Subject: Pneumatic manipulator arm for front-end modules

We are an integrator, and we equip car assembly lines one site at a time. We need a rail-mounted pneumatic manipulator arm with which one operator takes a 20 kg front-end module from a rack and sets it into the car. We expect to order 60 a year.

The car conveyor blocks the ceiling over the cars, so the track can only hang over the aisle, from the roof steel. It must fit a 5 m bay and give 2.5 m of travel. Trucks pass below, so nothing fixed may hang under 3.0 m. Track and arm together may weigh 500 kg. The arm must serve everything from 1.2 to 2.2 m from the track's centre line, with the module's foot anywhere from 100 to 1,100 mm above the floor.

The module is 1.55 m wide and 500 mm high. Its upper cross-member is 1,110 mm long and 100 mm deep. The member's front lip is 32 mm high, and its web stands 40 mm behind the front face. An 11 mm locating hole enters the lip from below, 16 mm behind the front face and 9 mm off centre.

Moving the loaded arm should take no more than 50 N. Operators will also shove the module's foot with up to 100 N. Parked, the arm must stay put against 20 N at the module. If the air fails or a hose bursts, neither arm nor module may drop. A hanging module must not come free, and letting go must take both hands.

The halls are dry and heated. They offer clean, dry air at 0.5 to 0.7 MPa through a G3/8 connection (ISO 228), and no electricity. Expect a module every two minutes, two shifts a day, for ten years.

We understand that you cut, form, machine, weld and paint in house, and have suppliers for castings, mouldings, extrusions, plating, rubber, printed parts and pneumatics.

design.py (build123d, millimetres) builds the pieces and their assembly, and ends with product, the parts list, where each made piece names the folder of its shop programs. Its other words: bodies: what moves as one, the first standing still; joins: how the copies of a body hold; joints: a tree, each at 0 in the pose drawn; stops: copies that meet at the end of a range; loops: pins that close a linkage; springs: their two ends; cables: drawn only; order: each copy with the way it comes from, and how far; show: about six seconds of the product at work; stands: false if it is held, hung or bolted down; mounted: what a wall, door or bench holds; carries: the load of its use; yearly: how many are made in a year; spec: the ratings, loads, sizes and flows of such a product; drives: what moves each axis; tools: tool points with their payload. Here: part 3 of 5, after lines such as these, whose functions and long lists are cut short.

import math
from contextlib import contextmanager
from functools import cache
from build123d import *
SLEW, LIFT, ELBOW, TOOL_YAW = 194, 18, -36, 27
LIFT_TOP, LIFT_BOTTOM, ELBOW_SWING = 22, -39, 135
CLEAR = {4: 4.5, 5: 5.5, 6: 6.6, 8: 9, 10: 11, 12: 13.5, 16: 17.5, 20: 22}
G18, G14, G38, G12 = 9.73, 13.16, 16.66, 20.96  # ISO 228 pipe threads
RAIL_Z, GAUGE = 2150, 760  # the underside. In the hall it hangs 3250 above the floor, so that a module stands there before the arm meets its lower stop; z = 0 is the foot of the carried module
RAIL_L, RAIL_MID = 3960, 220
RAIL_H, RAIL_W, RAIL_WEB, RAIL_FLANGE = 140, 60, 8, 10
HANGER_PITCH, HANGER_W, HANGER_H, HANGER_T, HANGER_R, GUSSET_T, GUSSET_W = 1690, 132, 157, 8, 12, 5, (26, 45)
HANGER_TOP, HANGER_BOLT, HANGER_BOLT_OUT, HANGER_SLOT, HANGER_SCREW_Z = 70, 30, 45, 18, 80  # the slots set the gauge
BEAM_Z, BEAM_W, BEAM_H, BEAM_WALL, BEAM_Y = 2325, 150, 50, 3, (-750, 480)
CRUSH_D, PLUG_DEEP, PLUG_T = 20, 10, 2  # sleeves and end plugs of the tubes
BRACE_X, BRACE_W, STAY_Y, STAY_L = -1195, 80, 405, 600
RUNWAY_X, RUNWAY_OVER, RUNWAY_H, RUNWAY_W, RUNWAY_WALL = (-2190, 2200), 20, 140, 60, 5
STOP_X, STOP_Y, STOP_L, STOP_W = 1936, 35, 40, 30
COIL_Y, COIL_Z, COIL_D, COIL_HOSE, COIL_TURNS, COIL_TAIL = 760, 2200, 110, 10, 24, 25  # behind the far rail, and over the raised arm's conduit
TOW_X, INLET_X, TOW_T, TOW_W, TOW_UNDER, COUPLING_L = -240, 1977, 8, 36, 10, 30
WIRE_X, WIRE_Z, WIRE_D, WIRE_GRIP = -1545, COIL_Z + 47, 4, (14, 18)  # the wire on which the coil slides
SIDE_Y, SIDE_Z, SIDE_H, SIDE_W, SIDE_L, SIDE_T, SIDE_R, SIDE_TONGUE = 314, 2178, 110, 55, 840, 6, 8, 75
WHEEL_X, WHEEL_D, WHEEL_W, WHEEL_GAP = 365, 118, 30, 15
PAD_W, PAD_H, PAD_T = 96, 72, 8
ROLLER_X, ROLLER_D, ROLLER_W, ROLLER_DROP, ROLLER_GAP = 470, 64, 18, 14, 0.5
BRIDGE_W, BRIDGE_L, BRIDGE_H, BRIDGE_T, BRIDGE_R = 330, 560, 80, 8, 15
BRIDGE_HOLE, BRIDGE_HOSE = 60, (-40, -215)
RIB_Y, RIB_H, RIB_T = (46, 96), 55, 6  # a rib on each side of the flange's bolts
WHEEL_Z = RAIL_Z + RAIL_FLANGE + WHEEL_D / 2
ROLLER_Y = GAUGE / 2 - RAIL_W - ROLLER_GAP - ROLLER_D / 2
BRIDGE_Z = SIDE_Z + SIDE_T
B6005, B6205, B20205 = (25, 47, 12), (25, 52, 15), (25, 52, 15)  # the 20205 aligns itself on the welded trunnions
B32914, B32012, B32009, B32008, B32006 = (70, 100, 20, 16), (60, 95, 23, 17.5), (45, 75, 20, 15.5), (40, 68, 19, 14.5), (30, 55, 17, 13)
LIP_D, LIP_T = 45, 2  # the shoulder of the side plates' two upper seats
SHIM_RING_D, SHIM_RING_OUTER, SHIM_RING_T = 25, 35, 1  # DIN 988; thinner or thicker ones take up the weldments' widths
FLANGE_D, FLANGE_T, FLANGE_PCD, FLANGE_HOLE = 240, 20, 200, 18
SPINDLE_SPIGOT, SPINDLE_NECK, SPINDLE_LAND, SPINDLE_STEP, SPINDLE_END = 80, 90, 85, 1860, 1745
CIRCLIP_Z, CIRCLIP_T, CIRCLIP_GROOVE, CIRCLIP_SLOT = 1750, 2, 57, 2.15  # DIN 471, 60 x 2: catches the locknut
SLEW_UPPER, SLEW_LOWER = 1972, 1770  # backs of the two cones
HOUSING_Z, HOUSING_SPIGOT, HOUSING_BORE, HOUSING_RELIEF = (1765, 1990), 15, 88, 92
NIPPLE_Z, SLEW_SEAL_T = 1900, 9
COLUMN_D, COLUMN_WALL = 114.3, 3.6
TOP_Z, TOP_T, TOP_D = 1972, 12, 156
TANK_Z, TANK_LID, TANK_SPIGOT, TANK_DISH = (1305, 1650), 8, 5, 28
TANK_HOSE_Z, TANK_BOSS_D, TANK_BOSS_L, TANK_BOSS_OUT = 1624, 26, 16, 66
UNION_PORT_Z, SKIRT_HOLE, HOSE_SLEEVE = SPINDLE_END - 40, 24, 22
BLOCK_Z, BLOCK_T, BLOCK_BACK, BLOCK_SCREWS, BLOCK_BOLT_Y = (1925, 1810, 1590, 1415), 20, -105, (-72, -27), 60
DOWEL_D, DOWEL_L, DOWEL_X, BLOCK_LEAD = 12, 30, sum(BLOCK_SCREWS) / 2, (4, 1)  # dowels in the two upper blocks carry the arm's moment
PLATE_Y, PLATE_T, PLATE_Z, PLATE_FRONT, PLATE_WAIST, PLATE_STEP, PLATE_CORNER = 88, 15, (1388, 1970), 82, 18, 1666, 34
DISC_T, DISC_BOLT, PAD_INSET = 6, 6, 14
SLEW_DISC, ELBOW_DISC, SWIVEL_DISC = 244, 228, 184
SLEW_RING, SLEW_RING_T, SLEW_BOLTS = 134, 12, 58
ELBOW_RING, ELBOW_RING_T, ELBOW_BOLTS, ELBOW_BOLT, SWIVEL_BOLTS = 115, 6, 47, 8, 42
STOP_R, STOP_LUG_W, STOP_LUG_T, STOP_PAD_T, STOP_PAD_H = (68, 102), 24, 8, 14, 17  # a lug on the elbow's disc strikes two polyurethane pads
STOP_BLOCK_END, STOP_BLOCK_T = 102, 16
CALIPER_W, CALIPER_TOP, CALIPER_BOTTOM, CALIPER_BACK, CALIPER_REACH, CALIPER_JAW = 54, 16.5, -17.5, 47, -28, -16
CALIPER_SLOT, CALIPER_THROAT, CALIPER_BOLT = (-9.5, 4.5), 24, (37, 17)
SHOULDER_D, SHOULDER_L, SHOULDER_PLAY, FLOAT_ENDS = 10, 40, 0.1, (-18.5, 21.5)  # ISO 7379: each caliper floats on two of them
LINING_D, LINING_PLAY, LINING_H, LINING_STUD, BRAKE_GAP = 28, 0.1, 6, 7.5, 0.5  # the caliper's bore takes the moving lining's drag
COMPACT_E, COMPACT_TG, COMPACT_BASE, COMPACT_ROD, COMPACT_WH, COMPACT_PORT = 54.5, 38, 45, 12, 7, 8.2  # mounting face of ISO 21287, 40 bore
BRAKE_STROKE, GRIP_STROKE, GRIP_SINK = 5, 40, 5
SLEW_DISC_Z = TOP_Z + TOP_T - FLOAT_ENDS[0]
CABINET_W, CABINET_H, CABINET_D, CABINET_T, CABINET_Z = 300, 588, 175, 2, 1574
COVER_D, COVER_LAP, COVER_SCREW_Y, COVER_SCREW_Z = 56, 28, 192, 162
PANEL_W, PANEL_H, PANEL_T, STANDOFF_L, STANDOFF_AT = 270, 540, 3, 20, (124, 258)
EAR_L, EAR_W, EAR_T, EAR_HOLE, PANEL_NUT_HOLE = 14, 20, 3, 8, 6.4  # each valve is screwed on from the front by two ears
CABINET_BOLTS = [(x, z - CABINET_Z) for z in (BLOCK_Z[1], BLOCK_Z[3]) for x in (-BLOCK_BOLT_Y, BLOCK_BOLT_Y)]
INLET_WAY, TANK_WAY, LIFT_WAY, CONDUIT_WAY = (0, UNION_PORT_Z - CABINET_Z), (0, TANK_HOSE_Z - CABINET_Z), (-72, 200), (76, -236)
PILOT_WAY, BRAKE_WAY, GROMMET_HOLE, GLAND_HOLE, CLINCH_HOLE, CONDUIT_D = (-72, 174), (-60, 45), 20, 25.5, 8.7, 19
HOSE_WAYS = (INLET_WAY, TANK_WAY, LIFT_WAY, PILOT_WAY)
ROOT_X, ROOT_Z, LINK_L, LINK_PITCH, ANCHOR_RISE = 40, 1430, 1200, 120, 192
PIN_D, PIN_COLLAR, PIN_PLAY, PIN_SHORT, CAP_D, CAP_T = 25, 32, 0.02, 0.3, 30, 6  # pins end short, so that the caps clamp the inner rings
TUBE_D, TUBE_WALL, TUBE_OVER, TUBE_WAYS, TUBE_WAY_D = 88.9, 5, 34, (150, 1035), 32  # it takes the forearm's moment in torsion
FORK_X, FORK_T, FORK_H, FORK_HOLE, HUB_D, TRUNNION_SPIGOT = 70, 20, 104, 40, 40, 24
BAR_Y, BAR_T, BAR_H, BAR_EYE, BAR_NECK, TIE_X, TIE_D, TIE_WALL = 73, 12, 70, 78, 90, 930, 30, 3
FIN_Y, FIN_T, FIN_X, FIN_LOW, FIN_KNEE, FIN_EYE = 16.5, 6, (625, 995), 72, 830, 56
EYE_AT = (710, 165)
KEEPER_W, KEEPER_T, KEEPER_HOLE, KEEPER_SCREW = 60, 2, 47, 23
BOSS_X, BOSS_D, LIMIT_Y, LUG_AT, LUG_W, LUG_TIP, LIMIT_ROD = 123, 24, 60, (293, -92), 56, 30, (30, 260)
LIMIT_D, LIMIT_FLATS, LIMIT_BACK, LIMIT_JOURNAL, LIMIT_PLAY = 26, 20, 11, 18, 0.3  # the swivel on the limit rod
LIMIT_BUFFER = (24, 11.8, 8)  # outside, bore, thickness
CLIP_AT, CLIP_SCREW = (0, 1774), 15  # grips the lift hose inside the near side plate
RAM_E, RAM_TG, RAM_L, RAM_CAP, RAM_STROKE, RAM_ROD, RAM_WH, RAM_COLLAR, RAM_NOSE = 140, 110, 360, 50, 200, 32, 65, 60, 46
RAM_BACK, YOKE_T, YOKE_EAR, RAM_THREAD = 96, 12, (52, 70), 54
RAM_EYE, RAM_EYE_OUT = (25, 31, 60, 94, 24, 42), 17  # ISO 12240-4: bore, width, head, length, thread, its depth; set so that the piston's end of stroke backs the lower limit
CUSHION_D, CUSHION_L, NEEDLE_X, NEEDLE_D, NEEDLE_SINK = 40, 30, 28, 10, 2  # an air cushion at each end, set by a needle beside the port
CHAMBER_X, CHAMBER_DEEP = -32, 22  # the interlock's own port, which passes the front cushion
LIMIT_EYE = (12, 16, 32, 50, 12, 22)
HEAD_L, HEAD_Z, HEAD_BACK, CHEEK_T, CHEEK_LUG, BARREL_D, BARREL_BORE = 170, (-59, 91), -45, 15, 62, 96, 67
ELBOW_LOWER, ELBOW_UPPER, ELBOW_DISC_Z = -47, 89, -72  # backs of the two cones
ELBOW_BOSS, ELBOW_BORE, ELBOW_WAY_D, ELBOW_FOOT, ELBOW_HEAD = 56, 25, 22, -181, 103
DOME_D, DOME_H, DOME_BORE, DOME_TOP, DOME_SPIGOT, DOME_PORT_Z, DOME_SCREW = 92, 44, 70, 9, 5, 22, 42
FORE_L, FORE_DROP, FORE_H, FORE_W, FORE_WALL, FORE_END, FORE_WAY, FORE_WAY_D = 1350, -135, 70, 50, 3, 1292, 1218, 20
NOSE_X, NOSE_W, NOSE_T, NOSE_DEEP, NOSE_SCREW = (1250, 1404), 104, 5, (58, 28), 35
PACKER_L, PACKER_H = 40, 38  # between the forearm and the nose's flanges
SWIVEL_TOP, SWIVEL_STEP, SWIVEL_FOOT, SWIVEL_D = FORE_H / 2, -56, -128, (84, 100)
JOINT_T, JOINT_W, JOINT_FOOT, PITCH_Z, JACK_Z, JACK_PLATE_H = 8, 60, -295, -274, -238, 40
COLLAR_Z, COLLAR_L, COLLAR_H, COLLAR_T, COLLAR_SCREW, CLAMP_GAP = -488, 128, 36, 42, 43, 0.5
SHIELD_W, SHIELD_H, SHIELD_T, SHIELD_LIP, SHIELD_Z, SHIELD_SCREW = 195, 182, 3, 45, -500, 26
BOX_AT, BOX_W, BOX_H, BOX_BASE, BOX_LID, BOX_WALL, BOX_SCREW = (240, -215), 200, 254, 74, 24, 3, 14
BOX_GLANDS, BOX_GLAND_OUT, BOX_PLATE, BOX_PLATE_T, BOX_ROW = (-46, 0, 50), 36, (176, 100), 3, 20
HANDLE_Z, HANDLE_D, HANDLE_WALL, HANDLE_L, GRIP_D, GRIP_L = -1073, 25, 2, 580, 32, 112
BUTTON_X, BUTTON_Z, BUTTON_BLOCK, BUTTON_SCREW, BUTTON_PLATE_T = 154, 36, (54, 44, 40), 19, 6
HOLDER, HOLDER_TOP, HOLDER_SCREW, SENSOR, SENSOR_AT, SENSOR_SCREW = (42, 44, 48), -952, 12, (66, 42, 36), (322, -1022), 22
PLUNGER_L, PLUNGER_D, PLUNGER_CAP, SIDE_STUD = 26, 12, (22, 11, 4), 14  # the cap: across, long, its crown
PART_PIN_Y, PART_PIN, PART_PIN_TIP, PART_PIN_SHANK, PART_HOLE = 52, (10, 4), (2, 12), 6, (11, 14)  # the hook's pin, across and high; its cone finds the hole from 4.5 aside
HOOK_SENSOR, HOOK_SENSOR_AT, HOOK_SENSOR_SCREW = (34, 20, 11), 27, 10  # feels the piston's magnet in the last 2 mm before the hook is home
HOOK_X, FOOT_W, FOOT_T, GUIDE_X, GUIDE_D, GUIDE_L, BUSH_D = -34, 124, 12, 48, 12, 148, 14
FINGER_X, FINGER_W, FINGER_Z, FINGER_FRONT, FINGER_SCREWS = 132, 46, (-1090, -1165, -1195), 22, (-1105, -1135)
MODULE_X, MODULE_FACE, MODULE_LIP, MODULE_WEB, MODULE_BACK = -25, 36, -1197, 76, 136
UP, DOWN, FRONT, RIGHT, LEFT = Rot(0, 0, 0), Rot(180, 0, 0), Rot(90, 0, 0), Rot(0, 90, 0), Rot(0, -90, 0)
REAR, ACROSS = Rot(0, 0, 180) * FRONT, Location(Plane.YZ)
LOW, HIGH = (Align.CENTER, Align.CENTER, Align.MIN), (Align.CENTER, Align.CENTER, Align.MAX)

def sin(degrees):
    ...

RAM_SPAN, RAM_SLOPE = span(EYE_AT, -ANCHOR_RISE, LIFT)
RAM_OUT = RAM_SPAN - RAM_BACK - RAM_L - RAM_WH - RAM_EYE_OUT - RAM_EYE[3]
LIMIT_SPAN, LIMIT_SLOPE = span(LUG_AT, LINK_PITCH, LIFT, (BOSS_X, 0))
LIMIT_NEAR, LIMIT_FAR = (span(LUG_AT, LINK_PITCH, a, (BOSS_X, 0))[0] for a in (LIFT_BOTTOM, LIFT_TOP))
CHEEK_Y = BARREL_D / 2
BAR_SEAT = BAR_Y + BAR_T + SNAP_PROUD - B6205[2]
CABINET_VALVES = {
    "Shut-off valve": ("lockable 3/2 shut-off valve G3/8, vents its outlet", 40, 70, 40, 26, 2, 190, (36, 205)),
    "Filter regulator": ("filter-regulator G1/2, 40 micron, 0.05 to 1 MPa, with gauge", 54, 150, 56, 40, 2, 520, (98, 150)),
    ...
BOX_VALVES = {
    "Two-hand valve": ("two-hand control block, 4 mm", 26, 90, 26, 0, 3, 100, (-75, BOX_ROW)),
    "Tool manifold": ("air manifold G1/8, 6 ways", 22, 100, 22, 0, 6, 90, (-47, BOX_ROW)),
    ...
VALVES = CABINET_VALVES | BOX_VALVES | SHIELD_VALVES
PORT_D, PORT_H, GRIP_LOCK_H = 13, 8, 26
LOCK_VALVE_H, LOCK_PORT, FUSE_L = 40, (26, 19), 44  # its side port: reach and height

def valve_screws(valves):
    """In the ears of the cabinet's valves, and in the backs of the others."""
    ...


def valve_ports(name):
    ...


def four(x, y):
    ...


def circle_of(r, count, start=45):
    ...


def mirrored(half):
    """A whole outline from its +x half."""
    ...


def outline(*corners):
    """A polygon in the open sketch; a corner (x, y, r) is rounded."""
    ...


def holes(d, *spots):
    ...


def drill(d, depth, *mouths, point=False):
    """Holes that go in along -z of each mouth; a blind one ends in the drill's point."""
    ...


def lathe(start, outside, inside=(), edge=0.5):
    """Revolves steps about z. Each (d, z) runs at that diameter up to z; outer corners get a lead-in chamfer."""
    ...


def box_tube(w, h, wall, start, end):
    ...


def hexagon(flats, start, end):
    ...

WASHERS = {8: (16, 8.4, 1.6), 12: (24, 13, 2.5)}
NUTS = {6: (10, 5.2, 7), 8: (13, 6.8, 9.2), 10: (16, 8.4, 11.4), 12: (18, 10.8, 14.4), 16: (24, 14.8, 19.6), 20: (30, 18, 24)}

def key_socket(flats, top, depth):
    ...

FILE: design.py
def make_drain_tap():
    with BuildPart() as cock:
        lathe(-10, [(G14, 0), (18, 8), (13, 38), (8, 50)])
        with Locations((14, 0, 30)):
            Box(36, 6, 7)
    return cock.part


def make_union_rotor():
    with BuildPart() as rotor:
        lathe(-40, [(16, -26), (28, -18), (16, -10), (27, 0), (G12, 14)], [(10, 14)])
    return rotor.part


def make_union_housing():
    port = UNION_PORT_Z - SPINDLE_END
    with BuildPart() as housing:
        Cylinder(20, 44, align=LOW)
        with Locations(Pos(0, 0, port + 54.5) * LEFT):
            Cylinder(8, 34, align=LOW)
        drill(16.06, 36, Pos(0, 0, 44))
        drill(28.06, 8.06, Pos(0, 0, 36.53))
        drill(10, 34, Pos(-34, 0, port + 54.5) * LEFT)
    return housing.part


def make_grommet(wall):
    with BuildPart() as grommet:
        lathe(-2, [(GROMMET_HOLE + 2.5, 0), (GROMMET_HOLE, wall), (GROMMET_HOLE + 4, wall + 2)], [(13, wall + 2)], edge=0)
    return grommet.part


def make_bridge_bush():
    with BuildPart() as bush:
        lathe(-3, [(GROMMET_HOLE + 0.4, BRIDGE_T), (GROMMET_HOLE + 6, BRIDGE_T + 3)], [(13, BRIDGE_T + 3)])
    return bush.part


def make_gland():
    with BuildPart() as gland:
        lathe(-9, [(25, 0), (26, 24)], edge=1)
        hexagon(29, 0, 5)
        drill(CONDUIT_D + 1, 33, Pos(0, 0, 24))
    return gland.part


def make_round_plug(bore, head):
    with BuildPart() as plug:
        lathe(-PLUG_DEEP, [(bore + 0.08, 0), (head, PLUG_T)], [(bore - 4, 0), (0, PLUG_T)])
    return plug.part


def make_box_plug(w, h, wall):
    with BuildPart() as plug:
        box_tube(w - 2 * wall + 0.06, h - 2 * wall + 0.06, 1 + wall / 4, -PLUG_DEEP, 0)
        with BuildSketch():
            RectangleRounded(w, h, 1.5 * wall)
        extrude(amount=PLUG_T)
    return plug.part


def make_valve(name):
    """Ports on its front; two ears, or two tapped holes in its back."""
    _, w, h, d, knob, *_ = VALVES[name]
    with BuildPart() as valve:
        with BuildSketch():
            RectangleRounded(w, h, 3)
        extrude(amount=d)
        if knob:
            with Locations((-w / 8, 0, d)):
                Cylinder(knob / 2, 0.7 * knob, align=LOW)
        with Locations(*valve_ports(name)):
            Cylinder(PORT_D / 2, PORT_H, align=LOW)
        if name in CABINET_VALVES:
            with BuildSketch():
                RectangleRounded(EAR_W, h + 2 * EAR_L, 4)
                holes(CLEAR[5], *[(0, s * (h / 2 + EAR_HOLE)) for s in (-1, 1)])
            extrude(amount=EAR_T)
        else:
            drill(5, 11, *[Pos(0, s * h / 3, 0) * DOWN for s in (-1, 1)])
    return valve.part


def make_manifold():
    with BuildPart() as manifold:
        add(make_valve("Manifold"))
        drill(G38, 12, manifold_side())
    return manifold.part


def manifold_side():
    _, w, h, d, *_ = VALVES["Manifold"]
    return Pos(w / 2, 20 - h / 2, d / 2) * RIGHT


def make_safety_valve():
    with BuildPart() as valve:
        lathe(-10, [(G38, 0), (22, 8), (16, 40), (12, 52)])
    return valve.part


def make_hose_clip():
    """The hose runs along x."""
    with BuildPart() as clip:
        with BuildSketch(Plane.YZ):
            with Locations((0, 8)):
                Circle(8)
            Rectangle(CLIP_SCREW + 6, 3, align=(Align.MIN, Align.MIN))
            holes(12, (0, 8))
        extrude(amount=6, both=True)
        drill(CLEAR[5], 3, Pos(0, CLIP_SCREW, 3))
    return clip.part


def chamber_port():
    """On the lift cylinder's front head; opens into the rod's chamber beside the cushion."""
    return Pos(CHAMBER_X, RAM_E / 2, RAM_L - RAM_CAP / 2) * REAR


def make_lift_barrel():
    """z = 0 is the rear face; the ports face +y."""
    with BuildPart() as barrel:
        for z, side, corner, length in ((0, RAM_E, 12, RAM_CAP), (RAM_CAP, RAM_E - 3, 16, RAM_L - 2 * RAM_CAP), (RAM_L - RAM_CAP, RAM_E, 12, RAM_CAP)):
            with BuildSketch(Plane.XY.offset(z)):
                RectangleRounded(side, side, corner)
            extrude(amount=length)
        lathe(-6, [(RAM_COLLAR, RAM_L + RAM_NOSE)], edge=1)
        drill(125, RAM_L - 2 * RAM_CAP, Pos(0, 0, RAM_L - RAM_CAP))
        drill(CUSHION_D + 0.1, CUSHION_L + 2, Pos(0, 0, RAM_CAP), Pos(0, 0, RAM_L - RAM_CAP) * DOWN)
        drill(RAM_ROD + 0.06, RAM_CAP + RAM_NOSE, Pos(0, 0, RAM_L + RAM_NOSE))
        drill(12, 20, *[Pos(x, y, z) * way for x, y in four(RAM_TG / 2, RAM_TG / 2) for z, way in ((0, DOWN), (RAM_L, UP))])
        for z in (RAM_CAP / 2, RAM_L - RAM_CAP / 2):
            drill(G12, 16, Pos(0, RAM_E / 2, z) * REAR)
            drill(NEEDLE_D, NEEDLE_SINK, Pos(NEEDLE_X, RAM_E / 2, z) * REAR)
        drill(G18, 7, chamber_port())
        drill(4, CHAMBER_DEEP + 2, chamber_port())
        drill(4, RAM_CAP / 2, Pos(CHAMBER_X, RAM_E / 2 - CHAMBER_DEEP, RAM_L - RAM_CAP) * DOWN)
    return barrel.part


def make_lift_piston():
    face, shoulder = RAM_L - RAM_CAP - RAM_STROKE, RAM_L + RAM_WH
    with BuildPart() as piston:
        lathe(RAM_CAP - CUSHION_L, [(CUSHION_D, RAM_CAP), (124.9, face), (CUSHION_D, face + CUSHION_L), (RAM_ROD, shoulder), (RAM_EYE[4], shoulder + RAM_THREAD)], edge=1)
    return piston.part


def make_compact_barrel(stroke):
    """z = 0 is the rear face; the ports face -y."""
    length = COMPACT_BASE + stroke
    with BuildPart() as barrel:
        with BuildSketch():
            RectangleRounded(COMPACT_E, COMPACT_E, 5)
            holes(5.2, *four(COMPACT_TG / 2, COMPACT_TG / 2))
        extrude(amount=length)
        drill(40, stroke + 13, Pos(0, 0, length - 16))
        drill(COMPACT_ROD + 0.06, 16, Pos(0, 0, length))
        drill(G18, 7, *[Pos(0, -COMPACT_E / 2, z) * FRONT for z in (COMPACT_PORT, length - COMPACT_PORT)])
    return barrel.part


def hook_sensor_seat():
    return Pos(-COMPACT_E / 2, 0, HOOK_SENSOR_AT) * LEFT * Rot(0, 0, 90)


def make_grip_barrel():
    with BuildPart() as barrel:
        add(make_compact_barrel(GRIP_STROKE))
        drill(9, GRIP_SINK, *[Pos(x, y, COMPACT_BASE + GRIP_STROKE) for x, y in four(COMPACT_TG / 2, COMPACT_TG / 2)])
        drill(4, 6.5, hook_sensor_seat() * Pos(HOOK_SENSOR_SCREW, 0))
    return barrel.part


def make_hook_sensor():
    length, width, t = HOOK_SENSOR
    with BuildPart() as sensor:
        with BuildSketch():
            RectangleRounded(length, width, 2)
            holes(CLEAR[4], (HOOK_SENSOR_SCREW, 0))
        extrude(amount=t)
    return sensor.part


def make_compact_piston(stroke):
    top = COMPACT_BASE + stroke + COMPACT_WH
    with BuildPart() as piston:
        lathe(16, [(39.9, 29), (COMPACT_ROD, top)])
        drill(8, 14, Pos(0, 0, top))
    return piston.part


def make_brake_lining():
    with BuildPart() as pad:
        lathe(-LINING_STUD, [(8, 0), (LINING_D - LINING_PLAY, LINING_H)])
        key_socket(4, 4 - LINING_STUD, 4)
    return pad.part


def make_stop_pad():
    with BuildPart() as pad:
        with Locations((STOP_R[0], 0)):
            Box(STOP_R[1] - STOP_R[0], STOP_PAD_T, STOP_PAD_H, align=(Align.MIN, Align.CENTER, Align.MAX))
    return pad.part


def box_screws():
    return four(BOX_W / 2 - BOX_SCREW, BOX_H / 2 - BOX_SCREW)


def box_shell(depth):
    with BuildPart() as shell:
        with BuildSketch():
            RectangleRounded(BOX_W, BOX_H, 12)
        extrude(amount=depth)
        fillet(shell.faces().sort_by(Axis.Z)[0].edges(), 3)
        with BuildSketch(Plane.XY.offset(BOX_WALL)):
            RectangleRounded(BOX_W - 2 * BOX_WALL, BOX_H - 2 * BOX_WALL, 9)
            with Locations(*box_screws()):
                Rectangle(24, 24, mode=Mode.SUBTRACT)
        extrude(amount=depth, mode=Mode.SUBTRACT)
    return shell.part


def make_grey_box():
    with BuildPart() as base:
        add(box_shell(BOX_BASE))
        drill(5, 14, *[Pos(x, y, BOX_BASE) for x, y in box_screws()])
        drill(CLEAR[5], BOX_WALL, *[Pos(x, y) * DOWN for x, y in valve_screws(BOX_VALVES)])
        drill(GLAND_HOLE, BOX_WALL, *[Pos(x, -BOX_H / 2, BOX_GLAND_OUT) * FRONT for x in BOX_GLANDS])
    return base.part


def make_grey_box_lid():
    with BuildPart() as lid:
        add(box_shell(BOX_LID))
        drill(CLEAR[5], BOX_LID, *[Pos(x, y) * DOWN for x, y in box_screws()])
        drill(14, 6, *[Pos(x, y) * DOWN for x, y in box_screws()])
    return lid.part


def make_grip():
    with BuildPart() as grip:
        lathe(4 - GRIP_L, [(GRIP_D, 4)], [(HANDLE_D - 0.4, 0), (6, 4)], edge=1.2)
    return grip.part


def make_side_handle():
    with BuildPart() as handle:
        lathe(-SIDE_STUD, [(8, 0), (24, 12), (34, 85)], edge=1)
        fillet(handle.faces().sort_by(Axis.Z)[-1].edges(), 2)
    return handle.part


def make_button(lever=False):
    with BuildPart() as button:
        lathe(-BUTTON_BLOCK[2] - 12, [(18, -12), (22, 0), (28, 6), (21, 11)], edge=0.8)
        if lever:
            with Locations(Pos(4, 4, 11) * Rot(0, 0, 45)):
                Box(32, 6, 10, align=LOW)
    return button.part


def make_plunger_valve(pressed=0):
    w, h, d = SENSOR
    with BuildPart() as valve:
        with BuildSketch():
            RectangleRounded(w, h, 3)
        extrude(amount=d)
        with Locations(Pos(w / 2, 0, d / 2) * RIGHT):
            Cylinder(10, 14, align=LOW)
            Cylinder(PLUNGER_D / 2, PLUNGER_L - pressed, align=LOW)
        with Locations(Pos(-w / 2, 0, d / 2) * LEFT):
            Cylinder(PORT_D / 2, PORT_H, align=LOW)
        drill(5, 11, *[Pos(s * SENSOR_SCREW, 0, 0) * DOWN for s in (-1, 1)])
    return valve.part


def make_plunger_cap():
    """z = 0 is the plunger's tip."""
    d, length, crown = PLUNGER_CAP
    with BuildPart() as cap:
        lathe(crown - length, [(d, crown)], [(PLUNGER_D - 0.08, 0), (0, crown)], edge=1.2)
    return cap.part


# The carried front-end module. Levels: z, set-back of the nose, of the sides. Plan: x
BUMPER_LEVELS = [(-ROOT_Z - LINK_L * sin(LIFT) - FORE_DROP, 30, 40), (-1600, 22, 14), (-1520, 2, 4), (-1440, 0, 0), (-1375, 22, 0), (-1300, 62, 4), (-1226, 135, 22)]
BUMPER_PLAN, BUMPER_WALL, BUMPER_LIP = [(0, -200), (300, -172), (550, -72), (715, 115), (778, 400)], 24, -1614
KIDNEY = [(14, -1252, 14), (252, -1244, 10), (262, -1295, 30), (215, -1372, 36), (14, -1378, 40)]
HEADLAMP = [(356, -1236, 8), (604, -1236, 8), (622, -1300, 30), (590, -1366, 30), (332, -1354, 8)]
INDICATOR = [(614, -1238, 4), (722, -1246, 10), (712, -1305, 30), (616, -1354, 4), (632, -1300, 20)]
STRIP = [(322, -1414, 5), (738, -1408, 5), (732, -1450, 5), (302, -1456, 5)]
INTAKE, FOG_AT, FOG_D, SLAT_PITCH = [(380, -1600, 30), (490, -1532, 10)], (612, -1558), 74, 22


@cache
def bumper_skin():
    with BuildPart() as skin:
        for z, nose, side in BUMPER_LEVELS:
            with BuildSketch(Plane.XY.offset(z)):
                with BuildLine():
                    rims = [[(x * (1 - (side + wall) / BUMPER_PLAN[-1][0]), y + (nose + wall) * (BUMPER_PLAN[-1][1] - y) / (BUMPER_PLAN[-1][1] - BUMPER_PLAN[0][1])) for x, y in BUMPER_PLAN] for wall in (0, BUMPER_WALL)]
                    outer, inner = (Spline(*[(-x, y) for x, y in rim[:0:-1]], *rim) for rim in rims)
                    Line(outer @ 0, inner @ 0)
                    Line(outer @ 1, inner @ 1)
                make_face()
        loft()
    return skin.part


def window(corners, side, inset=0):
    """A front-view outline, drawn through the bumper."""
    with BuildPart() as prism:
        with BuildSketch(Plane.XZ.offset(-340)):
            if corners:
                outline(*[(side * c[0], *c[1:]) for c in corners])
            else:
                with Locations((side * FOG_AT[0], FOG_AT[1])):
                    Circle(FOG_D / 2)
            if inset:
                offset(amount=-inset)
        extrude(amount=600)
    return prism.part


def make_bumper():
    with BuildPart() as bumper:
        add(bumper_skin())
        split(bisect_by=Plane.XY.offset(BUMPER_LIP), keep=Keep.TOP)
        add([window(shape, side) for shape in (KIDNEY, HEADLAMP, INDICATOR, STRIP, None) for side in (-1, 1)] + [window(mirrored(INTAKE), 1)], mode=Mode.SUBTRACT)
    return bumper.part


def make_bumper_lip():
    with BuildPart() as lip:
        add(bumper_skin())
        split(bisect_by=Plane.XY.offset(BUMPER_LIP), keep=Keep.BOTTOM)
    return lip.part


def make_insert(corners, side):
    with BuildPart() as insert:
        add(bumper_skin())
        add(window(corners, side), mode=Mode.INTERSECT)
        if corners is KIDNEY:
            with Locations(*[(side * (40 + SLAT_PITCH * k), 0, -1310) for k in range(9)]):
                Box(9, 600, 92, mode=Mode.SUBTRACT)
    return insert.part


def make_module_carrier():
    top, front = FINGER_Z[1], MODULE_FACE
    with BuildPart() as carrier:
        with BuildSketch(Plane.YZ):
            outline((front, MODULE_LIP), (front, top, 7), (MODULE_BACK, top, 5), (MODULE_BACK, -1250), (MODULE_WEB, -1250), (MODULE_WEB, MODULE_LIP))
        extrude(amount=555, both=True)
        with Locations(*[(s * 300, front + 70, -1250) for s in (-1, 1)]):
            Box(110, 60, 410, align=HIGH)
        with Locations(*[(s * 300, front + 100, -1640) for s in (-1, 1)]):
            Box(110, 240, 36, align=(Align.CENTER, Align.MAX, Align.CENTER))
        add(bumper_skin(), mode=Mode.SUBTRACT)
        drill(*PART_HOLE, Pos(HOOK_X - MODULE_X, PART_PIN_Y, MODULE_LIP) * DOWN)  # its locating hole
    return carrier.part


# Assembly: each copy is placed, given to a body and entered in the order as it goes in.
places, bodies, joins, open_steps = {}, {"track": []}, [], [[]]
body_now = "track"


def origin(place):
    return [round(v, 4) for v in place.position]


def axis(place):
    return [round(v, 6) for v in (place * Pos(0, 0, 1)).position - place.position]


def copy(name, place, body=None):
    places.setdefault(name, []).append(place)
    label = f"{name}-{len(places[name])}"
    bodies.setdefault(body or body_now, []).append(label)
    return label


def step(labels, way, travel, **more):
    """The copies come in against +z of way."""
    open_steps[-1].append({"put": labels, **({"from": axis(way), "travel": travel} if open_steps[-1] else {}), **more})


def put(name, place, way=None, travel=60, body=None, **held):
    """held: a kind of join, and the copies that the new one is joined to."""
    label = copy(name, place, body)
    step([label], way or place, travel)
    for kind, others in held.items():
        joins.extend([label, other, kind] for other in ([others] if isinstance(others, str) else others))
    return label


@contextmanager
def aside(name, way, travel=150):
    """What is put inside is built as a group, and then brought in."""
    open_steps.append([])
    yield
    steps = open_steps.pop()
    open_steps[-1].append({"group": name, "steps": steps})
    step(["@" + name], way, travel)


def screws(kind, d, length, frame, spots=((0, 0),), grip=None, body=None):
    """Screws at spots of frame's xy plane, with lock nuts if they go through a grip."""
    labels = [copy(f"{kind} M{d}x{length}", frame * Pos(x, y), body) for x, y in spots]
    step(labels, frame, length + 4)
    if grip:
        step([copy(f"Lock nut M{d}", frame * Pos(x, y, -grip) * DOWN, body) for x, y in spots], frame * DOWN, length - grip + 3)
    return labels


def washers(d, frame, spots):
    step([copy(f"Washer M{d}", frame * Pos(x, y)) for x, y in spots], frame, 10)


def washered_bolts(length, frame, spots, grip):
    """M12 bolts with a washer under the head and under the lock nut."""
    washers(12, frame, spots)
    washers(12, frame * Pos(0, 0, -grip) * DOWN, [(x, -y) for x, y in spots])
    screws("Bolt", 12, length, frame * Pos(0, 0, WASHERS[12][2]), spots, grip + 2 * WASHERS[12][2])


def two(x=0, y=0):
    return [(-x, -y), (x, y)]


def pair(frame, inner, t):
    """Two upright plates, inner from the middle plane; the first lies on +y."""
    return [frame * Pos(0, inner + t, 0) * FRONT, frame * Pos(0, -inner, 0) * FRONT]


def outward(frame, y, x=0, z=0):
    return [frame * Pos(x, y, z) * REAR, frame * Pos(x, -y, z) * FRONT]


def bearing(name, place, seat, shaft_body):
    outer, inner = copy(f"{name} outer ring", place), copy(f"{name} inner ring", place, shaft_body)
    step([outer, copy(f"{name} rolling set", place), inner], place, 25)
    joins.append([outer, seat, "press"])
    return inner


def taper_bearing(name, place, seat, shaft_body, travel=50):
    cup, cone = copy(f"{name} cup", place), copy(f"{name} cone", place, shaft_body)
    step([cup, cone], place, travel)
    joins.append([cup, seat, "press"])
    return cone


def pin_cap(place, body=None):
    put("Pin cap", place, travel=15, body=body)
    screws("Sunk screw", 6, 16, place * Pos(0, 0, CAP_T), body=body)


def shims(frames, way=None, travel=25, body=None):
    for place in frames:
        put("Shim ring", place, way, travel, body)


def keeper(place):
    put("Bearing keeper", place, travel=15)
    screws("Button screw", 4, 10, place * Pos(0, 0, KEEPER_T), four(KEEPER_SCREW, KEEPER_SCREW))


def gland(place, wall=None):
    put("Conduit gland", place, travel=20)
    if wall:
        put("Gland nut", place * Pos(0, 0, -wall) * DOWN, travel=10)


brakes, discs = {}, {}


def brake(name, pad, end):
    """A floating caliper with its cylinder. pad: on the linings' axis, x outward, z toward the cylinder; end: which end of its float is the carrier."""
    rest = -BRAKE_GAP * axis(pad)[2]  # its weight lays the upper lining lightly on the disc
    hung, floats, piston = pad * Pos(0, 0, rest), f"{name} caliper", f"{name} brake"
    with aside(floats, pad * RIGHT, 95):
        put("Caliper", hung * FRONT, body=floats)
        fixed = put("Brake lining", hung * Pos(0, 0, CALIPER_SLOT[0]), travel=45, body=floats)
    seat = pad * Pos(CALIPER_BOLT[0], 0, FLOAT_ENDS[end]) * (DOWN if end else UP)
    step([copy("Shoulder screw", seat * Pos(x, y)) for x, y in two(0, CALIPER_BOLT[1])], seat, SHOULDER_L + 15)
    rear = hung * Pos(0, 0, CALIPER_TOP + COMPACT_BASE + BRAKE_STROKE) * Rot(0, 180, 0)
    with aside(f"{name} brake cylinder", pad, 40):
        unit = [copy("Brake barrel", rear, floats), copy("Brake piston", rear, piston)]
        step(unit, pad, 0)
        moving = put("Brake lining", hung * Pos(0, 0, CALIPER_TOP - COMPACT_WH) * DOWN, travel=15, body=piston)
    screws("Cap screw", 5, 60, rear * DOWN, four(COMPACT_TG / 2, COMPACT_TG / 2), body=floats)
    port = rear * Pos(0, -COMPACT_E / 2, COMPACT_PORT) * FRONT
    put("Push-in fitting" if "slew" in name else "Signal fitting", port, travel=15, body=floats)
    brakes[name] = dict(unit=unit, linings=(moving, fixed), pad=pad, rest=rest, port=port * Pos(0, 0, FITTING_L), on=body_now)


def valves(table, frame, screw_length, under):
    for name, valve in table.items():
        put(name, frame * Pos(*valve[7]), travel=70)
    screws("Button screw", 5, screw_length, frame * Pos(0, 0, -under) * DOWN, [(x, -y) for x, y in valve_screws(table)])


FITTING_L = 18
world = Location()
body = Rot(0, 0, SLEW)
root = body * Pos(ROOT_X, 0, ROOT_Z)
link = root * Rot(0, -LIFT, 0)
upper = Pos(0, 0, LINK_PITCH) * link
ram = root * Pos(0, 0, ANCHOR_RISE) * Rot(0, -LIFT - RAM_SLOPE, 0)
limit = link * Pos(BOSS_X, LIMIT_Y, 0) * Rot(0, -LIMIT_SLOPE, 0)
head = link * Pos(LINK_L, 0, 0) * Rot(0, LIFT, 0)

barrel = head * Pos(HEAD_L, 0, 0)
elbow = barrel * Rot(0, 0, ELBOW)
fore = elbow * Pos(0, 0, FORE_DROP)
tip = fore * Pos(FORE_L, 0, 0)
tool = Pos(tip.position) * Rot(0, 0, TOOL_YAW)
cabinet = body * Pos(BLOCK_BACK, 0, CABINET_Z) * Rot(0, 0, 180) * ACROSS
panel = cabinet * Pos(0, 0, STANDOFF_L + PANEL_T)
grey_box = tool * Pos(BOX_AT[0], JOINT_W / 2 - BOX_PLATE_T, BOX_AT[1]) * FRONT
shield = tool * Pos(0, CLAMP_GAP + COLLAR_T, SHIELD_Z) * REAR
ALONG = Location(Plane((0, 0, 0), (0, 0, 1), (1, 0, 0)))
HALVES = (Rot(0, 0, 0), Rot(0, 0, 180))

# The ceiling frame, welded on site, and the track
runways = [copy("Runway beam", Pos(0, y, BEAM_Z + BEAM_H + RUNWAY_H / 2) * turn * ALONG) for y, turn in ((BEAM_Y[1] + RUNWAY_OVER, UP), (BEAM_Y[0] - RUNWAY_OVER, DOWN))]
step(runways, UP, 0)
beams = [put("Cross beam", Pos(RAIL_MID + k * HANGER_PITCH, 0, BEAM_Z + BEAM_H / 2) * REAR, DOWN, weld=runways) for k in (-1, 0, 1)]
brace = put("Brace", Pos(BRACE_X, 0, BEAM_Z + BEAM_H / 2) * REAR, DOWN, weld=runways)
put("Inlet bracket", Pos(INLET_X, COIL_Y, COIL_Z) * ACROSS, DOWN, weld=beams[2])
put("Wire bracket", Pos(WIRE_X, COIL_Y, COIL_Z) * ACROSS, DOWN, weld=beams[0])
for name, x, host in [("Brace plug", BRACE_X, brace), *[("Beam plug", RAIL_MID + k * HANGER_PITCH, beams[k + 1]) for k in (-1, 0, 1)]]:
    for y, way in zip(BEAM_Y, (FRONT, REAR)):
        put(name, Pos(x, y, BEAM_Z + BEAM_H / 2) * way, travel=15, press=host)
put(f"Threaded rod M20x{STAY_L}", Pos(BRACE_X, STAY_Y, BEAM_Z + STAY_L - 22), travel=90)
put("Nut M20", Pos(BRACE_X, STAY_Y, BEAM_Z) * DOWN, travel=30)
put("Nut M20", Pos(BRACE_X, STAY_Y, BEAM_Z + BEAM_H), travel=STAY_L)
rail_sides = [Pos(RAIL_MID, 0, 0) * half for half in HALVES]
for side in rail_sides:
    for k in (-1, 0, 1):
        hanger = side * Pos(k * HANGER_PITCH, GAUGE / 2, BEAM_Z - HANGER_H)
        with aside(f"hanger {len(places.get('Hanger', ())) + 1}", DOWN, 60):
            plate = put("Hanger", hanger * REAR)
            for x in (-HANGER_W / 2, HANGER_W / 2 - GUSSET_T):
                put("Hanger gusset", hanger * Pos(x, 0, 0) * ACROSS, hanger * REAR, weld=plate)
        under = hanger * Pos(0, HANGER_BOLT_OUT, HANGER_H)
        step([copy("Crush sleeve", under * Pos(x, y, BEAM_WALL)) for x, y in two(HANGER_BOLT)], UP, BEAM_H + 5)
        washered_bolts(80, under * Pos(0, 0, -HANGER_T) * DOWN, two(HANGER_BOLT), HANGER_T + BEAM_H)
    put("Rail", side * HALVES[1] * Pos(0, -GAUGE / 2, RAIL_Z + RAIL_H / 2) * ACROSS, side * FRONT)
    screws("Button screw", 10, 30, side * Pos(0, GAUGE / 2 - RAIL_WEB, RAIL_Z + HANGER_SCREW_Z) * FRONT,
           [(k * HANGER_PITCH + s * HANGER_BOLT, 0) for k in (-1, 0, 1) for s in (-1, 1)], RAIL_WEB + HANGER_T)

# The trolley is built on the bench and run in from the left
body_now, wheels, rollers = "trolley", [], []
with aside("trolley", LEFT, 2400):
    bridge = put("Bridge", Pos(0, 0, BRIDGE_Z))
    for y in (s * y for s in (-1, 1) for y in RIB_Y):
        put("Bridge rib", Pos(0, y + RIB_T / 2, BRIDGE_Z + BRIDGE_T) * FRONT, UP, 70, weld=bridge)
    for n, half in enumerate(HALVES):
        with aside(f"trolley side {n + 1}", half * REAR, 80):
            web = half * Pos(0, SIDE_Y, SIDE_Z + SIDE_H / 2) * FRONT
            side = put("Trolley side", web, weld=bridge)
            for s in (-1, 1):
                put("Wheel pad", web * Pos(s * WHEEL_X, 0, SIDE_T), weld=side)
            if n == 0:
                put("Tow arm", Pos(TOW_X, COIL_Y, COIL_Z) * ACROSS, DOWN, weld=side)
    put("Bridge bush", Pos(*BRIDGE_HOSE, BRIDGE_Z), travel=15, press=bridge)
    for half in HALVES:
        for s in (-1, 1):
            axle = half * Pos(s * WHEEL_X, SIDE_Y, WHEEL_Z) * REAR
            put("Wheel axle", axle, travel=45)
            put("Lock nut M16", axle * Pos(0, 0, -SIDE_T - PAD_T) * DOWN, travel=30)
            body_now = f"wheel {len(wheels) + 1}"
            with aside(body_now, axle, 40):
                wheel = put("Wheel", axle * Pos(0, 0, WHEEL_GAP))
                bearing("6005", axle * Pos(0, 0, WHEEL_GAP + B6005[2]) * DOWN, wheel, "trolley")
                put("Wheel spacer", axle * Pos(0, 0, WHEEL_GAP + B6005[2]), body="trolley", travel=30)
                bearing("6005", axle * Pos(0, 0, WHEEL_GAP + WHEEL_W - B6005[2]), wheel, "trolley")
            wheels.append((body_now, axle, wheel))
            body_now = "trolley"
            pin_cap(axle * Pos(0, 0, WHEEL_GAP + WHEEL_W))
            stud, name = half * Pos(s * ROLLER_X, ROLLER_Y, SIDE_Z), f"roller {len(rollers) + 1}"
            rollers.append((name, stud, copy("Roller tyre", stud, name)))
            step([copy("Roller stud", stud), rollers[-1][2]], DOWN, 30)
            put("Lock nut M10", stud * Pos(0, 0, SIDE_T), travel=25)
    put("Hose coupling", Pos(TOW_X + TOW_T, COIL_Y, COIL_Z) * RIGHT, travel=30)

body_now, buffers = "track", {}
for n, side in enumerate(rail_sides):
    for s in (-1, 1):
        stop = side * Pos(s * STOP_X, GAUGE / 2 - STOP_Y, RAIL_Z + RAIL_H / 2) * HALVES[s > 0]
        with aside(f"end stop {len(buffers) + 1}", stop * LEFT, 160):
            put("End stop", stop)
            buffers[n, s] = put("Buffer", stop * Pos(STOP_L / 2, 0, 0) * RIGHT, travel=25)
        for way in (UP, DOWN):
            screws("Bolt", 10, 25, stop * way * Pos(0, 0, RAIL_H / 2))
put("Hose coupling", Pos(INLET_X, COIL_Y, COIL_Z) * LEFT, travel=30)
coil_start = Pos(TOW_X + TOW_T + COUPLING_L, COIL_Y, COIL_Z)
coil = put("Coiled hose", coil_start * RIGHT, DOWN, 100)
wire_ends = [Pos(WIRE_X, COIL_Y, WIRE_Z) * LEFT, Pos(INLET_X + TOW_T, COIL_Y, WIRE_Z) * RIGHT]
for place in wire_ends:
    put("Wire grip", place, travel=30)

# The slewing column with its spindle
body_now = "body"
slew_pad, far_pad = [body * Rot(0, 0, turn) * Pos(SLEW_DISC / 2 - PAD_INSET, 0, SLEW_DISC_Z) for turn in (90, -90)]
with aside("column", DOWN, 200):
    housing = put("Slew housing", body * Pos(0, 0, HOUSING_Z[0]))
    put("Top plate", body * Rot(0, 0, 90) * Pos(0, 0, TOP_Z), weld=housing)
    blocks = [put("Column block", body * Pos(0, 0, z - BLOCK_T / 2), body * LEFT, weld=housing) for z in BLOCK_Z[:2]]
    taper_bearing("32914", Pos(0, 0, SLEW_UPPER - B32914[2]), housing, "trolley")
    taper_bearing("32012", Pos(0, 0, SLEW_LOWER + B32012[2]) * DOWN, housing, "trolley")
    put("Support ring", Pos(0, 0, SLEW_UPPER), travel=25, body="trolley")
    put("Slew seal", Pos(0, 0, HOUSING_Z[1] - SLEW_SEAL_T - 1.5), press=housing)
    put("Grease nipple", body * Pos(COLUMN_D / 2, 0, NIPPLE_Z) * RIGHT, travel=10)
    body_now = "trolley"
    with aside("slew spindle", UP, 260):
        spindle = put("Slew spindle", Pos(0, 0, SPINDLE_END))
        put("Slew flange", Pos(0, 0, BRIDGE_Z - FLANGE_T), weld=spindle)
        put("Slew ring", Pos(0, 0, SLEW_DISC_Z + DISC_T / 2), DOWN, 280, weld=spindle)
        discs["slew"] = put("Slew disc", Pos(0, 0, SLEW_DISC_Z - DISC_T / 2), DOWN, 280)
        screws("Bolt", DISC_BOLT, 16, Pos(0, 0, SLEW_DISC_Z - DISC_T / 2) * DOWN, circle_of(SLEW_BOLTS, 4))
    put("Slew nut", Pos(0, 0, SLEW_LOWER) * DOWN, travel=30)
    put("Slew circlip", Pos(0, 0, CIRCLIP_Z), DOWN, 15, snap=spindle)
    step([copy("Union rotor", Pos(0, 0, SPINDLE_END)), copy("Union housing", body * Pos(0, 0, SPINDLE_END - 54.5), "body")], DOWN, 30)
    body_now = "body"
    brake("slew", slew_pad, 0)
    discs["far slew"] = discs["slew"]  # two calipers on one disc
    brake("far slew", far_pad, 0)
body_now = "trolley"
screws("Bolt", 16, 50, Pos(0, 0, BRIDGE_Z + BRIDGE_T), circle_of(FLANGE_PCD / 2, 4), BRIDGE_T + FLANGE_T)
inlet_elbow = Pos(0, 0, BRIDGE_Z) * HALVES[1]
put("Inlet elbow", inlet_elbow, travel=30)

# Links, head, cylinder and side plates are built lying, and slid onto the column from the front
with aside("parallelogram", body * RIGHT, 220):
    body_now = "lower link"
    lower_tube = put("Link tube", link * ALONG)
    fork = put("Fork plate", link * Pos(FORK_X, 0, 0) * ACROSS, link * LEFT, weld=lower_tube)
    for plate, place in zip(pair(link, BAR_Y, BAR_T), outward(link, BAR_Y + BAR_T)):
        put("Link trunnion", place, weld=put("Fork ear", plate, place, weld=fork))
    for plate in pair(link, FIN_Y, FIN_T):
        put("Fin", plate, link, weld=lower_tube)
    put("Link hub", link * Pos(LINK_L, 0, 0) * FRONT, travel=110, weld=lower_tube)
    limit_boss = link * Pos(BOSS_X, LIMIT_Y - LIMIT_EYE[1] / 2, 0) * REAR
    put("Limit boss", limit_boss, travel=110, weld=lower_tube)
    put("Link plug", link * Pos(LINK_L + TUBE_OVER, 0, 0) * RIGHT, travel=15, press=lower_tube)

    body_now = "head"
    with aside("head", link * RIGHT, 130):
        head_barrel = put("Head barrel", barrel)
        cheeks = [put("Head cheek", plate, way, weld=head_barrel) for plate, way in zip(pair(head, CHEEK_Y, CHEEK_T), outward(head, 0))]
        put("Head hub", head * Pos(0, 0, LINK_PITCH) * FRONT, travel=160, weld=cheeks)
        under = barrel * Pos(0, 0, ELBOW_DISC_Z + FLOAT_ENDS[1])
        carrier, stop_pads = put("Caliper carrier", under, barrel * RIGHT, weld=head_barrel), []
        for s, place in ((1, under * Pos(0, 0, -STOP_BLOCK_T)), (-1, under * DOWN)):
            block = put("Stop block", place, DOWN, weld=carrier)
            stop_pads.append(put("Stop pad", under * Rot(0, 0, s * (180 - ELBOW_SWING)) * Pos(0, -s * (STOP_LUG_W + STOP_PAD_T) / 2), DOWN, 25, glue=block))
        taper_bearing("32009", barrel * Pos(0, 0, ELBOW_UPPER - B32009[2]), head_barrel, "forearm")
        taper_bearing("32009", barrel * Pos(0, 0, ELBOW_LOWER + B32009[2]) * DOWN, head_barrel, "forearm")
        put("Elbow seal", barrel * Pos(0, 0, HEAD_Z[0] + 9) * DOWN, travel=20, press=head_barrel)
    put("Lower pin", head * FRONT, travel=140, body="lower link")
    shims(outward(head, CHEEK_Y - SHIM_RING_T), body="lower link")  # onto the pin, through the open seats
    for cheek, place in zip(cheeks, outward(head, CHEEK_Y)):
        bearing("20205", place, cheek, "lower link")
        keeper(place * Pos(0, 0, CHEEK_T))
        pin_cap(place * Pos(0, 0, CHEEK_T), "lower link")

    body_now = "upper link"
    with aside("upper link", link, 180):
        tie = put("Bar tie", upper * Pos(TIE_X, 0, 0) * FRONT)
        bars = [put(name, plate, way, weld=tie) for name, plate, way in zip(("Near bar", "Far bar"), pair(upper, BAR_Y, BAR_T), outward(upper, 0))]
        for bar, place in zip(bars, outward(upper, BAR_Y + BAR_T)):
            put("Bar trunnion", place, weld=bar)
        body_now = "limit rod"
        with aside("limit rod", limit * FRONT, 25):
            step([copy("Limit eye", limit * FRONT), copy("Limit ball", limit * FRONT, "lower link")], limit_boss, 0)
            along = lambda x: limit * Pos(x, 0, 0) * RIGHT
            limit_rod = put(f"Threaded rod M12x{LIMIT_ROD[1] - LIMIT_ROD[0]}", along(LIMIT_ROD[1]), travel=30)
            nut_h = NUTS[12][1]
            buffer_x = LIMIT_NEAR - LIMIT_FLATS / 2 - LIMIT_BUFFER[2]
            put("Nut M12", along(LIMIT_EYE[3]), travel=LIMIT_ROD[1])
            put("Lock nut M12", along(buffer_x) * DOWN, along(0), LIMIT_ROD[1])
            limit_buffer = put("Limit buffer", along(buffer_x), travel=LIMIT_ROD[1], press=limit_rod)
            limit_swivel = put("Limit swivel", limit * Pos(LIMIT_SPAN, 0, 0) * REAR, along(0), 80, "limit swivel")
            far_x = LIMIT_FAR + LIMIT_FLATS / 2
            far_buffer = put("Limit buffer", along(far_x), travel=40, press=limit_rod)
            put("Washer M12", along(far_x + LIMIT_BUFFER[2]), travel=40)
            for k in (0, 1):
                put("Nut M12", along(far_x + LIMIT_BUFFER[2] + WASHERS[12][2] + k * nut_h), travel=40)
        pin_cap(limit * Pos(LIMIT_SPAN, BAR_Y + BAR_T + LIMIT_PLAY - LIMIT_Y, 0) * REAR, "limit swivel")
    body_now = "upper link"
    screws("Bolt", 12, 35, limit_boss * Pos(0, 0, LIMIT_EYE[1]), body="lower link")
    put("Upper pin", head * Pos(0, 0, LINK_PITCH) * FRONT, travel=185, body="head")
    for bar, place in zip(bars, outward(head, BAR_SEAT, z=LINK_PITCH)):
        shims([place * Pos(0, 0, -k * SHIM_RING_T) for k in (2, 1)], body="head")
        bearing("6205", place, bar, "head")
        pin_cap(place * Pos(0, 0, B6205[2]), "head")

    body_now = "cylinder"
    with aside("lift cylinder", ram, 160):
        yoke = put("Yoke plate", ram * Pos(RAM_BACK - YOKE_T, 0, 0) * ACROSS)
        for plate, place in zip(pair(ram, RAM_E / 2 - BAR_T, BAR_T), outward(ram, RAM_E / 2)):
            put("Yoke trunnion", place, weld=put("Yoke ear", plate, ram * LEFT, weld=yoke))
        ram_rear = ram * Pos(RAM_BACK, 0, 0) * ACROSS
        lift_unit = [copy("Lift barrel", ram_rear), copy("Lift piston", ram_rear * Pos(0, 0, RAM_OUT), "piston")]
        step(lift_unit, ram_rear, 30)
        screws("Bolt", 12, 30, ram_rear * Pos(0, 0, -YOKE_T) * DOWN, four(RAM_TG / 2, RAM_TG / 2))
        eye = ram * Pos(RAM_SPAN, 0, 0) * HALVES[1] * FRONT
        put("Rod nut", ram * Pos(RAM_SPAN - RAM_EYE[3] - 12, 0, 0) * RIGHT, body="piston")
        step([copy("Lift eye", eye, "piston"), copy("Lift ball", eye, "lower link")], ram_rear, 45)
        lock_valve = ram * Pos(RAM_BACK + RAM_L - RAM_CAP / 2, 0, RAM_E / 2) * HALVES[1]
        put("Lock valve", lock_valve, travel=25)
        air_fuse = lock_valve * Pos(LOCK_PORT[0], 0, LOCK_PORT[1]) * RIGHT
        put("Air fuse", air_fuse, travel=15)
        chamber_fitting = ram_rear * chamber_port()
        put("Chamber fitting", chamber_fitting, travel=15)
        put("Silencer", ram * Pos(RAM_BACK + RAM_CAP / 2, 0, RAM_E / 2), travel=25)
    put("Eye pin", eye, travel=50, body="lower link")
    for place in outward(link, FIN_Y + FIN_T, *EYE_AT):
        pin_cap(place, "lower link")

    body_now = "body"
    pivots = {"lower link": 0, "upper link": LINK_PITCH, "cylinder": ANCHOR_RISE}
    clip = body * Pos(CLIP_AT[0], PLATE_Y, CLIP_AT[1]) * FRONT
    journals = [[(name, place * Pos(0, rise, LIP_T * (rise > 0))) for name, rise in pivots.items()] for place in outward(root, PLATE_Y)]
    for plate, place, own in zip(("Side plate", "Far plate"), outward(root, PLATE_Y), journals):
        for name, journal in own:
            shims([journal * Pos(0, 0, -SHIM_RING_T)], body=name)
        with aside(plate.lower(), place, 40):
            side = put(plate, place)
            keeper(place * Pos(0, 0, PLATE_T))
            bearing("20205", place * Pos(0, 0, PLATE_T) * DOWN, side, "lower link")  # from inside, up to its keeper
            for name, journal in own[1:]:
                bearing("20205", journal, side, name)
            if plate == "Side plate":
                put("Hose clip", clip, travel=20)
                screws("Button screw", 5, 12, clip * Pos(0, CLIP_SCREW, 3))

# The plates are free on their trunnions while they go over the blocks; then they are dowelled and screwed, and the caps go on
faces = list(zip((-1, 1), outward(body, PLATE_Y + PLATE_T)))
for (s, place), own in zip(faces, journals):
    for z, block in zip(BLOCK_Z, blocks):
        put("Dowel", place * Pos(s * DOWEL_X, z, -DOWEL_L), travel=DOWEL_L + 4, press=block)
    screws("Button screw", 10, 30, place, [(s * x, z) for x in BLOCK_SCREWS for z in BLOCK_Z[:2]])
    for name, journal in own:
        pin_cap(journal * Pos(0, 0, B20205[2]), name)

# The reservoir goes up between the plates. It comes down the same way for work on the locknut or the union, and the arm stays on its dowels
tank_port = body * Pos(-TANK_BOSS_OUT, 0, TANK_HOSE_Z) * LEFT
with aside("reservoir", DOWN, 420):
    shell = put("Tank tube", body * Pos(0, 0, TANK_Z[0]))
    put("Tank boss", tank_port, travel=25, weld=shell)
    put("Tank bottom", body * Pos(0, 0, TANK_Z[0]), DOWN, weld=shell)
    lid = put("Tank lid", body * Pos(0, 0, TANK_Z[1]), weld=shell)
    skirt = put("Skirt", body * Pos(0, 0, TANK_Z[1] + TANK_LID), weld=lid)
    for z in BLOCK_Z[2:]:
        put("Column block", body * Pos(0, 0, z - BLOCK_T / 2), body * LEFT, weld=shell)
    put("Tank fitting", tank_port, travel=15)
    put("Hose sleeve", body * Pos(-38, 0, UNION_PORT_Z) * LEFT, travel=30, press=skirt)
    put("Drain tap", body * Pos(0, 0, TANK_Z[0] - TANK_DISH) * Rot(0, 180, 0), travel=20)
for s, place in faces:
    screws("Button screw", 10, 30, place, [(s * x, z) for x in BLOCK_SCREWS for z in BLOCK_Z[2:]])

# The cabinet
with aside("cabinet", cabinet):
    box = put("Cabinet", cabinet)
    for s, way in ((-1, RIGHT), (1, LEFT)):
        for y in (-COVER_SCREW_Y, COVER_SCREW_Y):
            put("Clinch nut", cabinet * Pos(s * (CABINET_W / 2 - CABINET_T), y, COVER_SCREW_Z) * way, travel=10, press=box)
    for spot in four(*STANDOFF_AT):
        put("Panel standoff", cabinet * Pos(*spot), cabinet * DOWN, STANDOFF_L + 4, press=box)
    for way in HOSE_WAYS:
        put("Grommet", cabinet * Pos(*way), travel=10)
    brake_way = cabinet * Pos(BRAKE_WAY[0], CABINET_H / 2 - CABINET_T, BRAKE_WAY[1]) * REAR
    put("Grommet", brake_way, travel=10)
    gland(cabinet * Pos(*CONDUIT_WAY) * DOWN, CABINET_T)
washers(8, cabinet * Pos(0, 0, CABINET_T), CABINET_BOLTS)
screws("Cap screw", 8, 16, cabinet * Pos(0, 0, CABINET_T + WASHERS[8][2]), CABINET_BOLTS)
with aside("valve panel", cabinet, 180):
    plate = put("Valve panel", panel * Pos(0, 0, -PANEL_T))
    nuts = [copy("Panel nut", panel * Pos(x, y, -PANEL_T) * DOWN) for x, y in valve_screws(CABINET_VALVES)]
    step(nuts, panel * DOWN, 8)
    joins += [[nut, plate, "press"] for nut in nuts]
    step([copy("Panel grommet", panel * Pos(*way, -PANEL_T)) for way in HOSE_WAYS], panel, 10)
    step([copy(name, panel * Pos(*valve[7])) for name, valve in CABINET_VALVES.items()], panel, 100)
    screws("Cap screw", 5, 10, panel * Pos(0, 0, EAR_T), valve_screws(CABINET_VALVES))
    put("Safety valve", panel * Pos(*VALVES["Manifold"][7]) * manifold_side(), travel=11)
screws("Cap screw", 6, 16, panel, four(*STANDOFF_AT))
put("Cabinet cover", cabinet * Pos(0, 0, CABINET_D + COVER_D - COVER_LAP) * Rot(0, 180, 0), cabinet)
for s, way in ((-1, LEFT), (1, RIGHT)):
    screws("Knob screw", 6, 12, cabinet * Pos(s * (CABINET_W / 2 + CABINET_T + 0.2), 0, COVER_SCREW_Z) * way, two(0, COVER_SCREW_Y))

# The forearm and the elbow
body_now = "forearm"
with aside("forearm", DOWN, 190):
    boss = put("Elbow spindle", elbow)
    arm = put("Forearm", fore * ACROSS, weld=boss)
    put("Elbow ring", elbow * Pos(0, 0, ELBOW_DISC_Z - DISC_T / 2 - ELBOW_RING_T), travel=200, weld=boss)
    nose = put("Nose", tip * Pos(0, 0, SWIVEL_TOP + NOSE_T) * DOWN, UP, 70, weld=arm)
    for s in (-1, 1):
        put("Nose packer", fore * Pos(NOSE_X[0], s * (NOSE_W + FORE_W - 2 * NOSE_T) / 4, SWIVEL_TOP - NOSE_T - PACKER_H / 2) * ACROSS, DOWN, weld=[arm, nose])
    put("Forearm plug", fore * Pos(FORE_END, 0, 0) * ACROSS, travel=15, press=arm)
    put("Panel grommet", fore * Pos(FORE_WAY, 0, FORE_H / 2 - FORE_WALL), travel=10)
    with aside("elbow disc", UP, 200):
        discs["elbow"] = put("Elbow disc", elbow * Pos(0, 0, ELBOW_DISC_Z - DISC_T / 2))
        stop_lug = put("Stop lug", elbow * Pos(0, 0, ELBOW_DISC_Z + DISC_T / 2) * HALVES[1], travel=15, weld=discs["elbow"])
    screws("Bolt", ELBOW_BOLT, 25, elbow * Pos(0, 0, ELBOW_DISC_Z + DISC_T / 2), circle_of(ELBOW_BOLTS, 4), DISC_T + ELBOW_RING_T)
    put("Bore plug", elbow * Pos(0, 0, ELBOW_FOOT) * DOWN, travel=15, press=boss)
put("Elbow nut", elbow * Pos(0, 0, ELBOW_UPPER), travel=30)
body_now = "head"
dome = barrel * Pos(0, 0, HEAD_Z[1])
put("Elbow cap", dome, travel=30)
screws("Cap screw", 4, 50, dome * Pos(0, 0, DOME_H), circle_of(DOME_SCREW, 3, 60))
gland(dome * Pos(0, 0, DOME_H))
dome_port = dome * Pos(DOME_D / 2, 0, DOME_PORT_Z) * RIGHT
put("Cap fitting", dome_port, travel=15)
brake("elbow", barrel * Pos(ELBOW_DISC / 2 - PAD_INSET, 0, ELBOW_DISC_Z), 1)

# The swivel
body_now = "forearm"
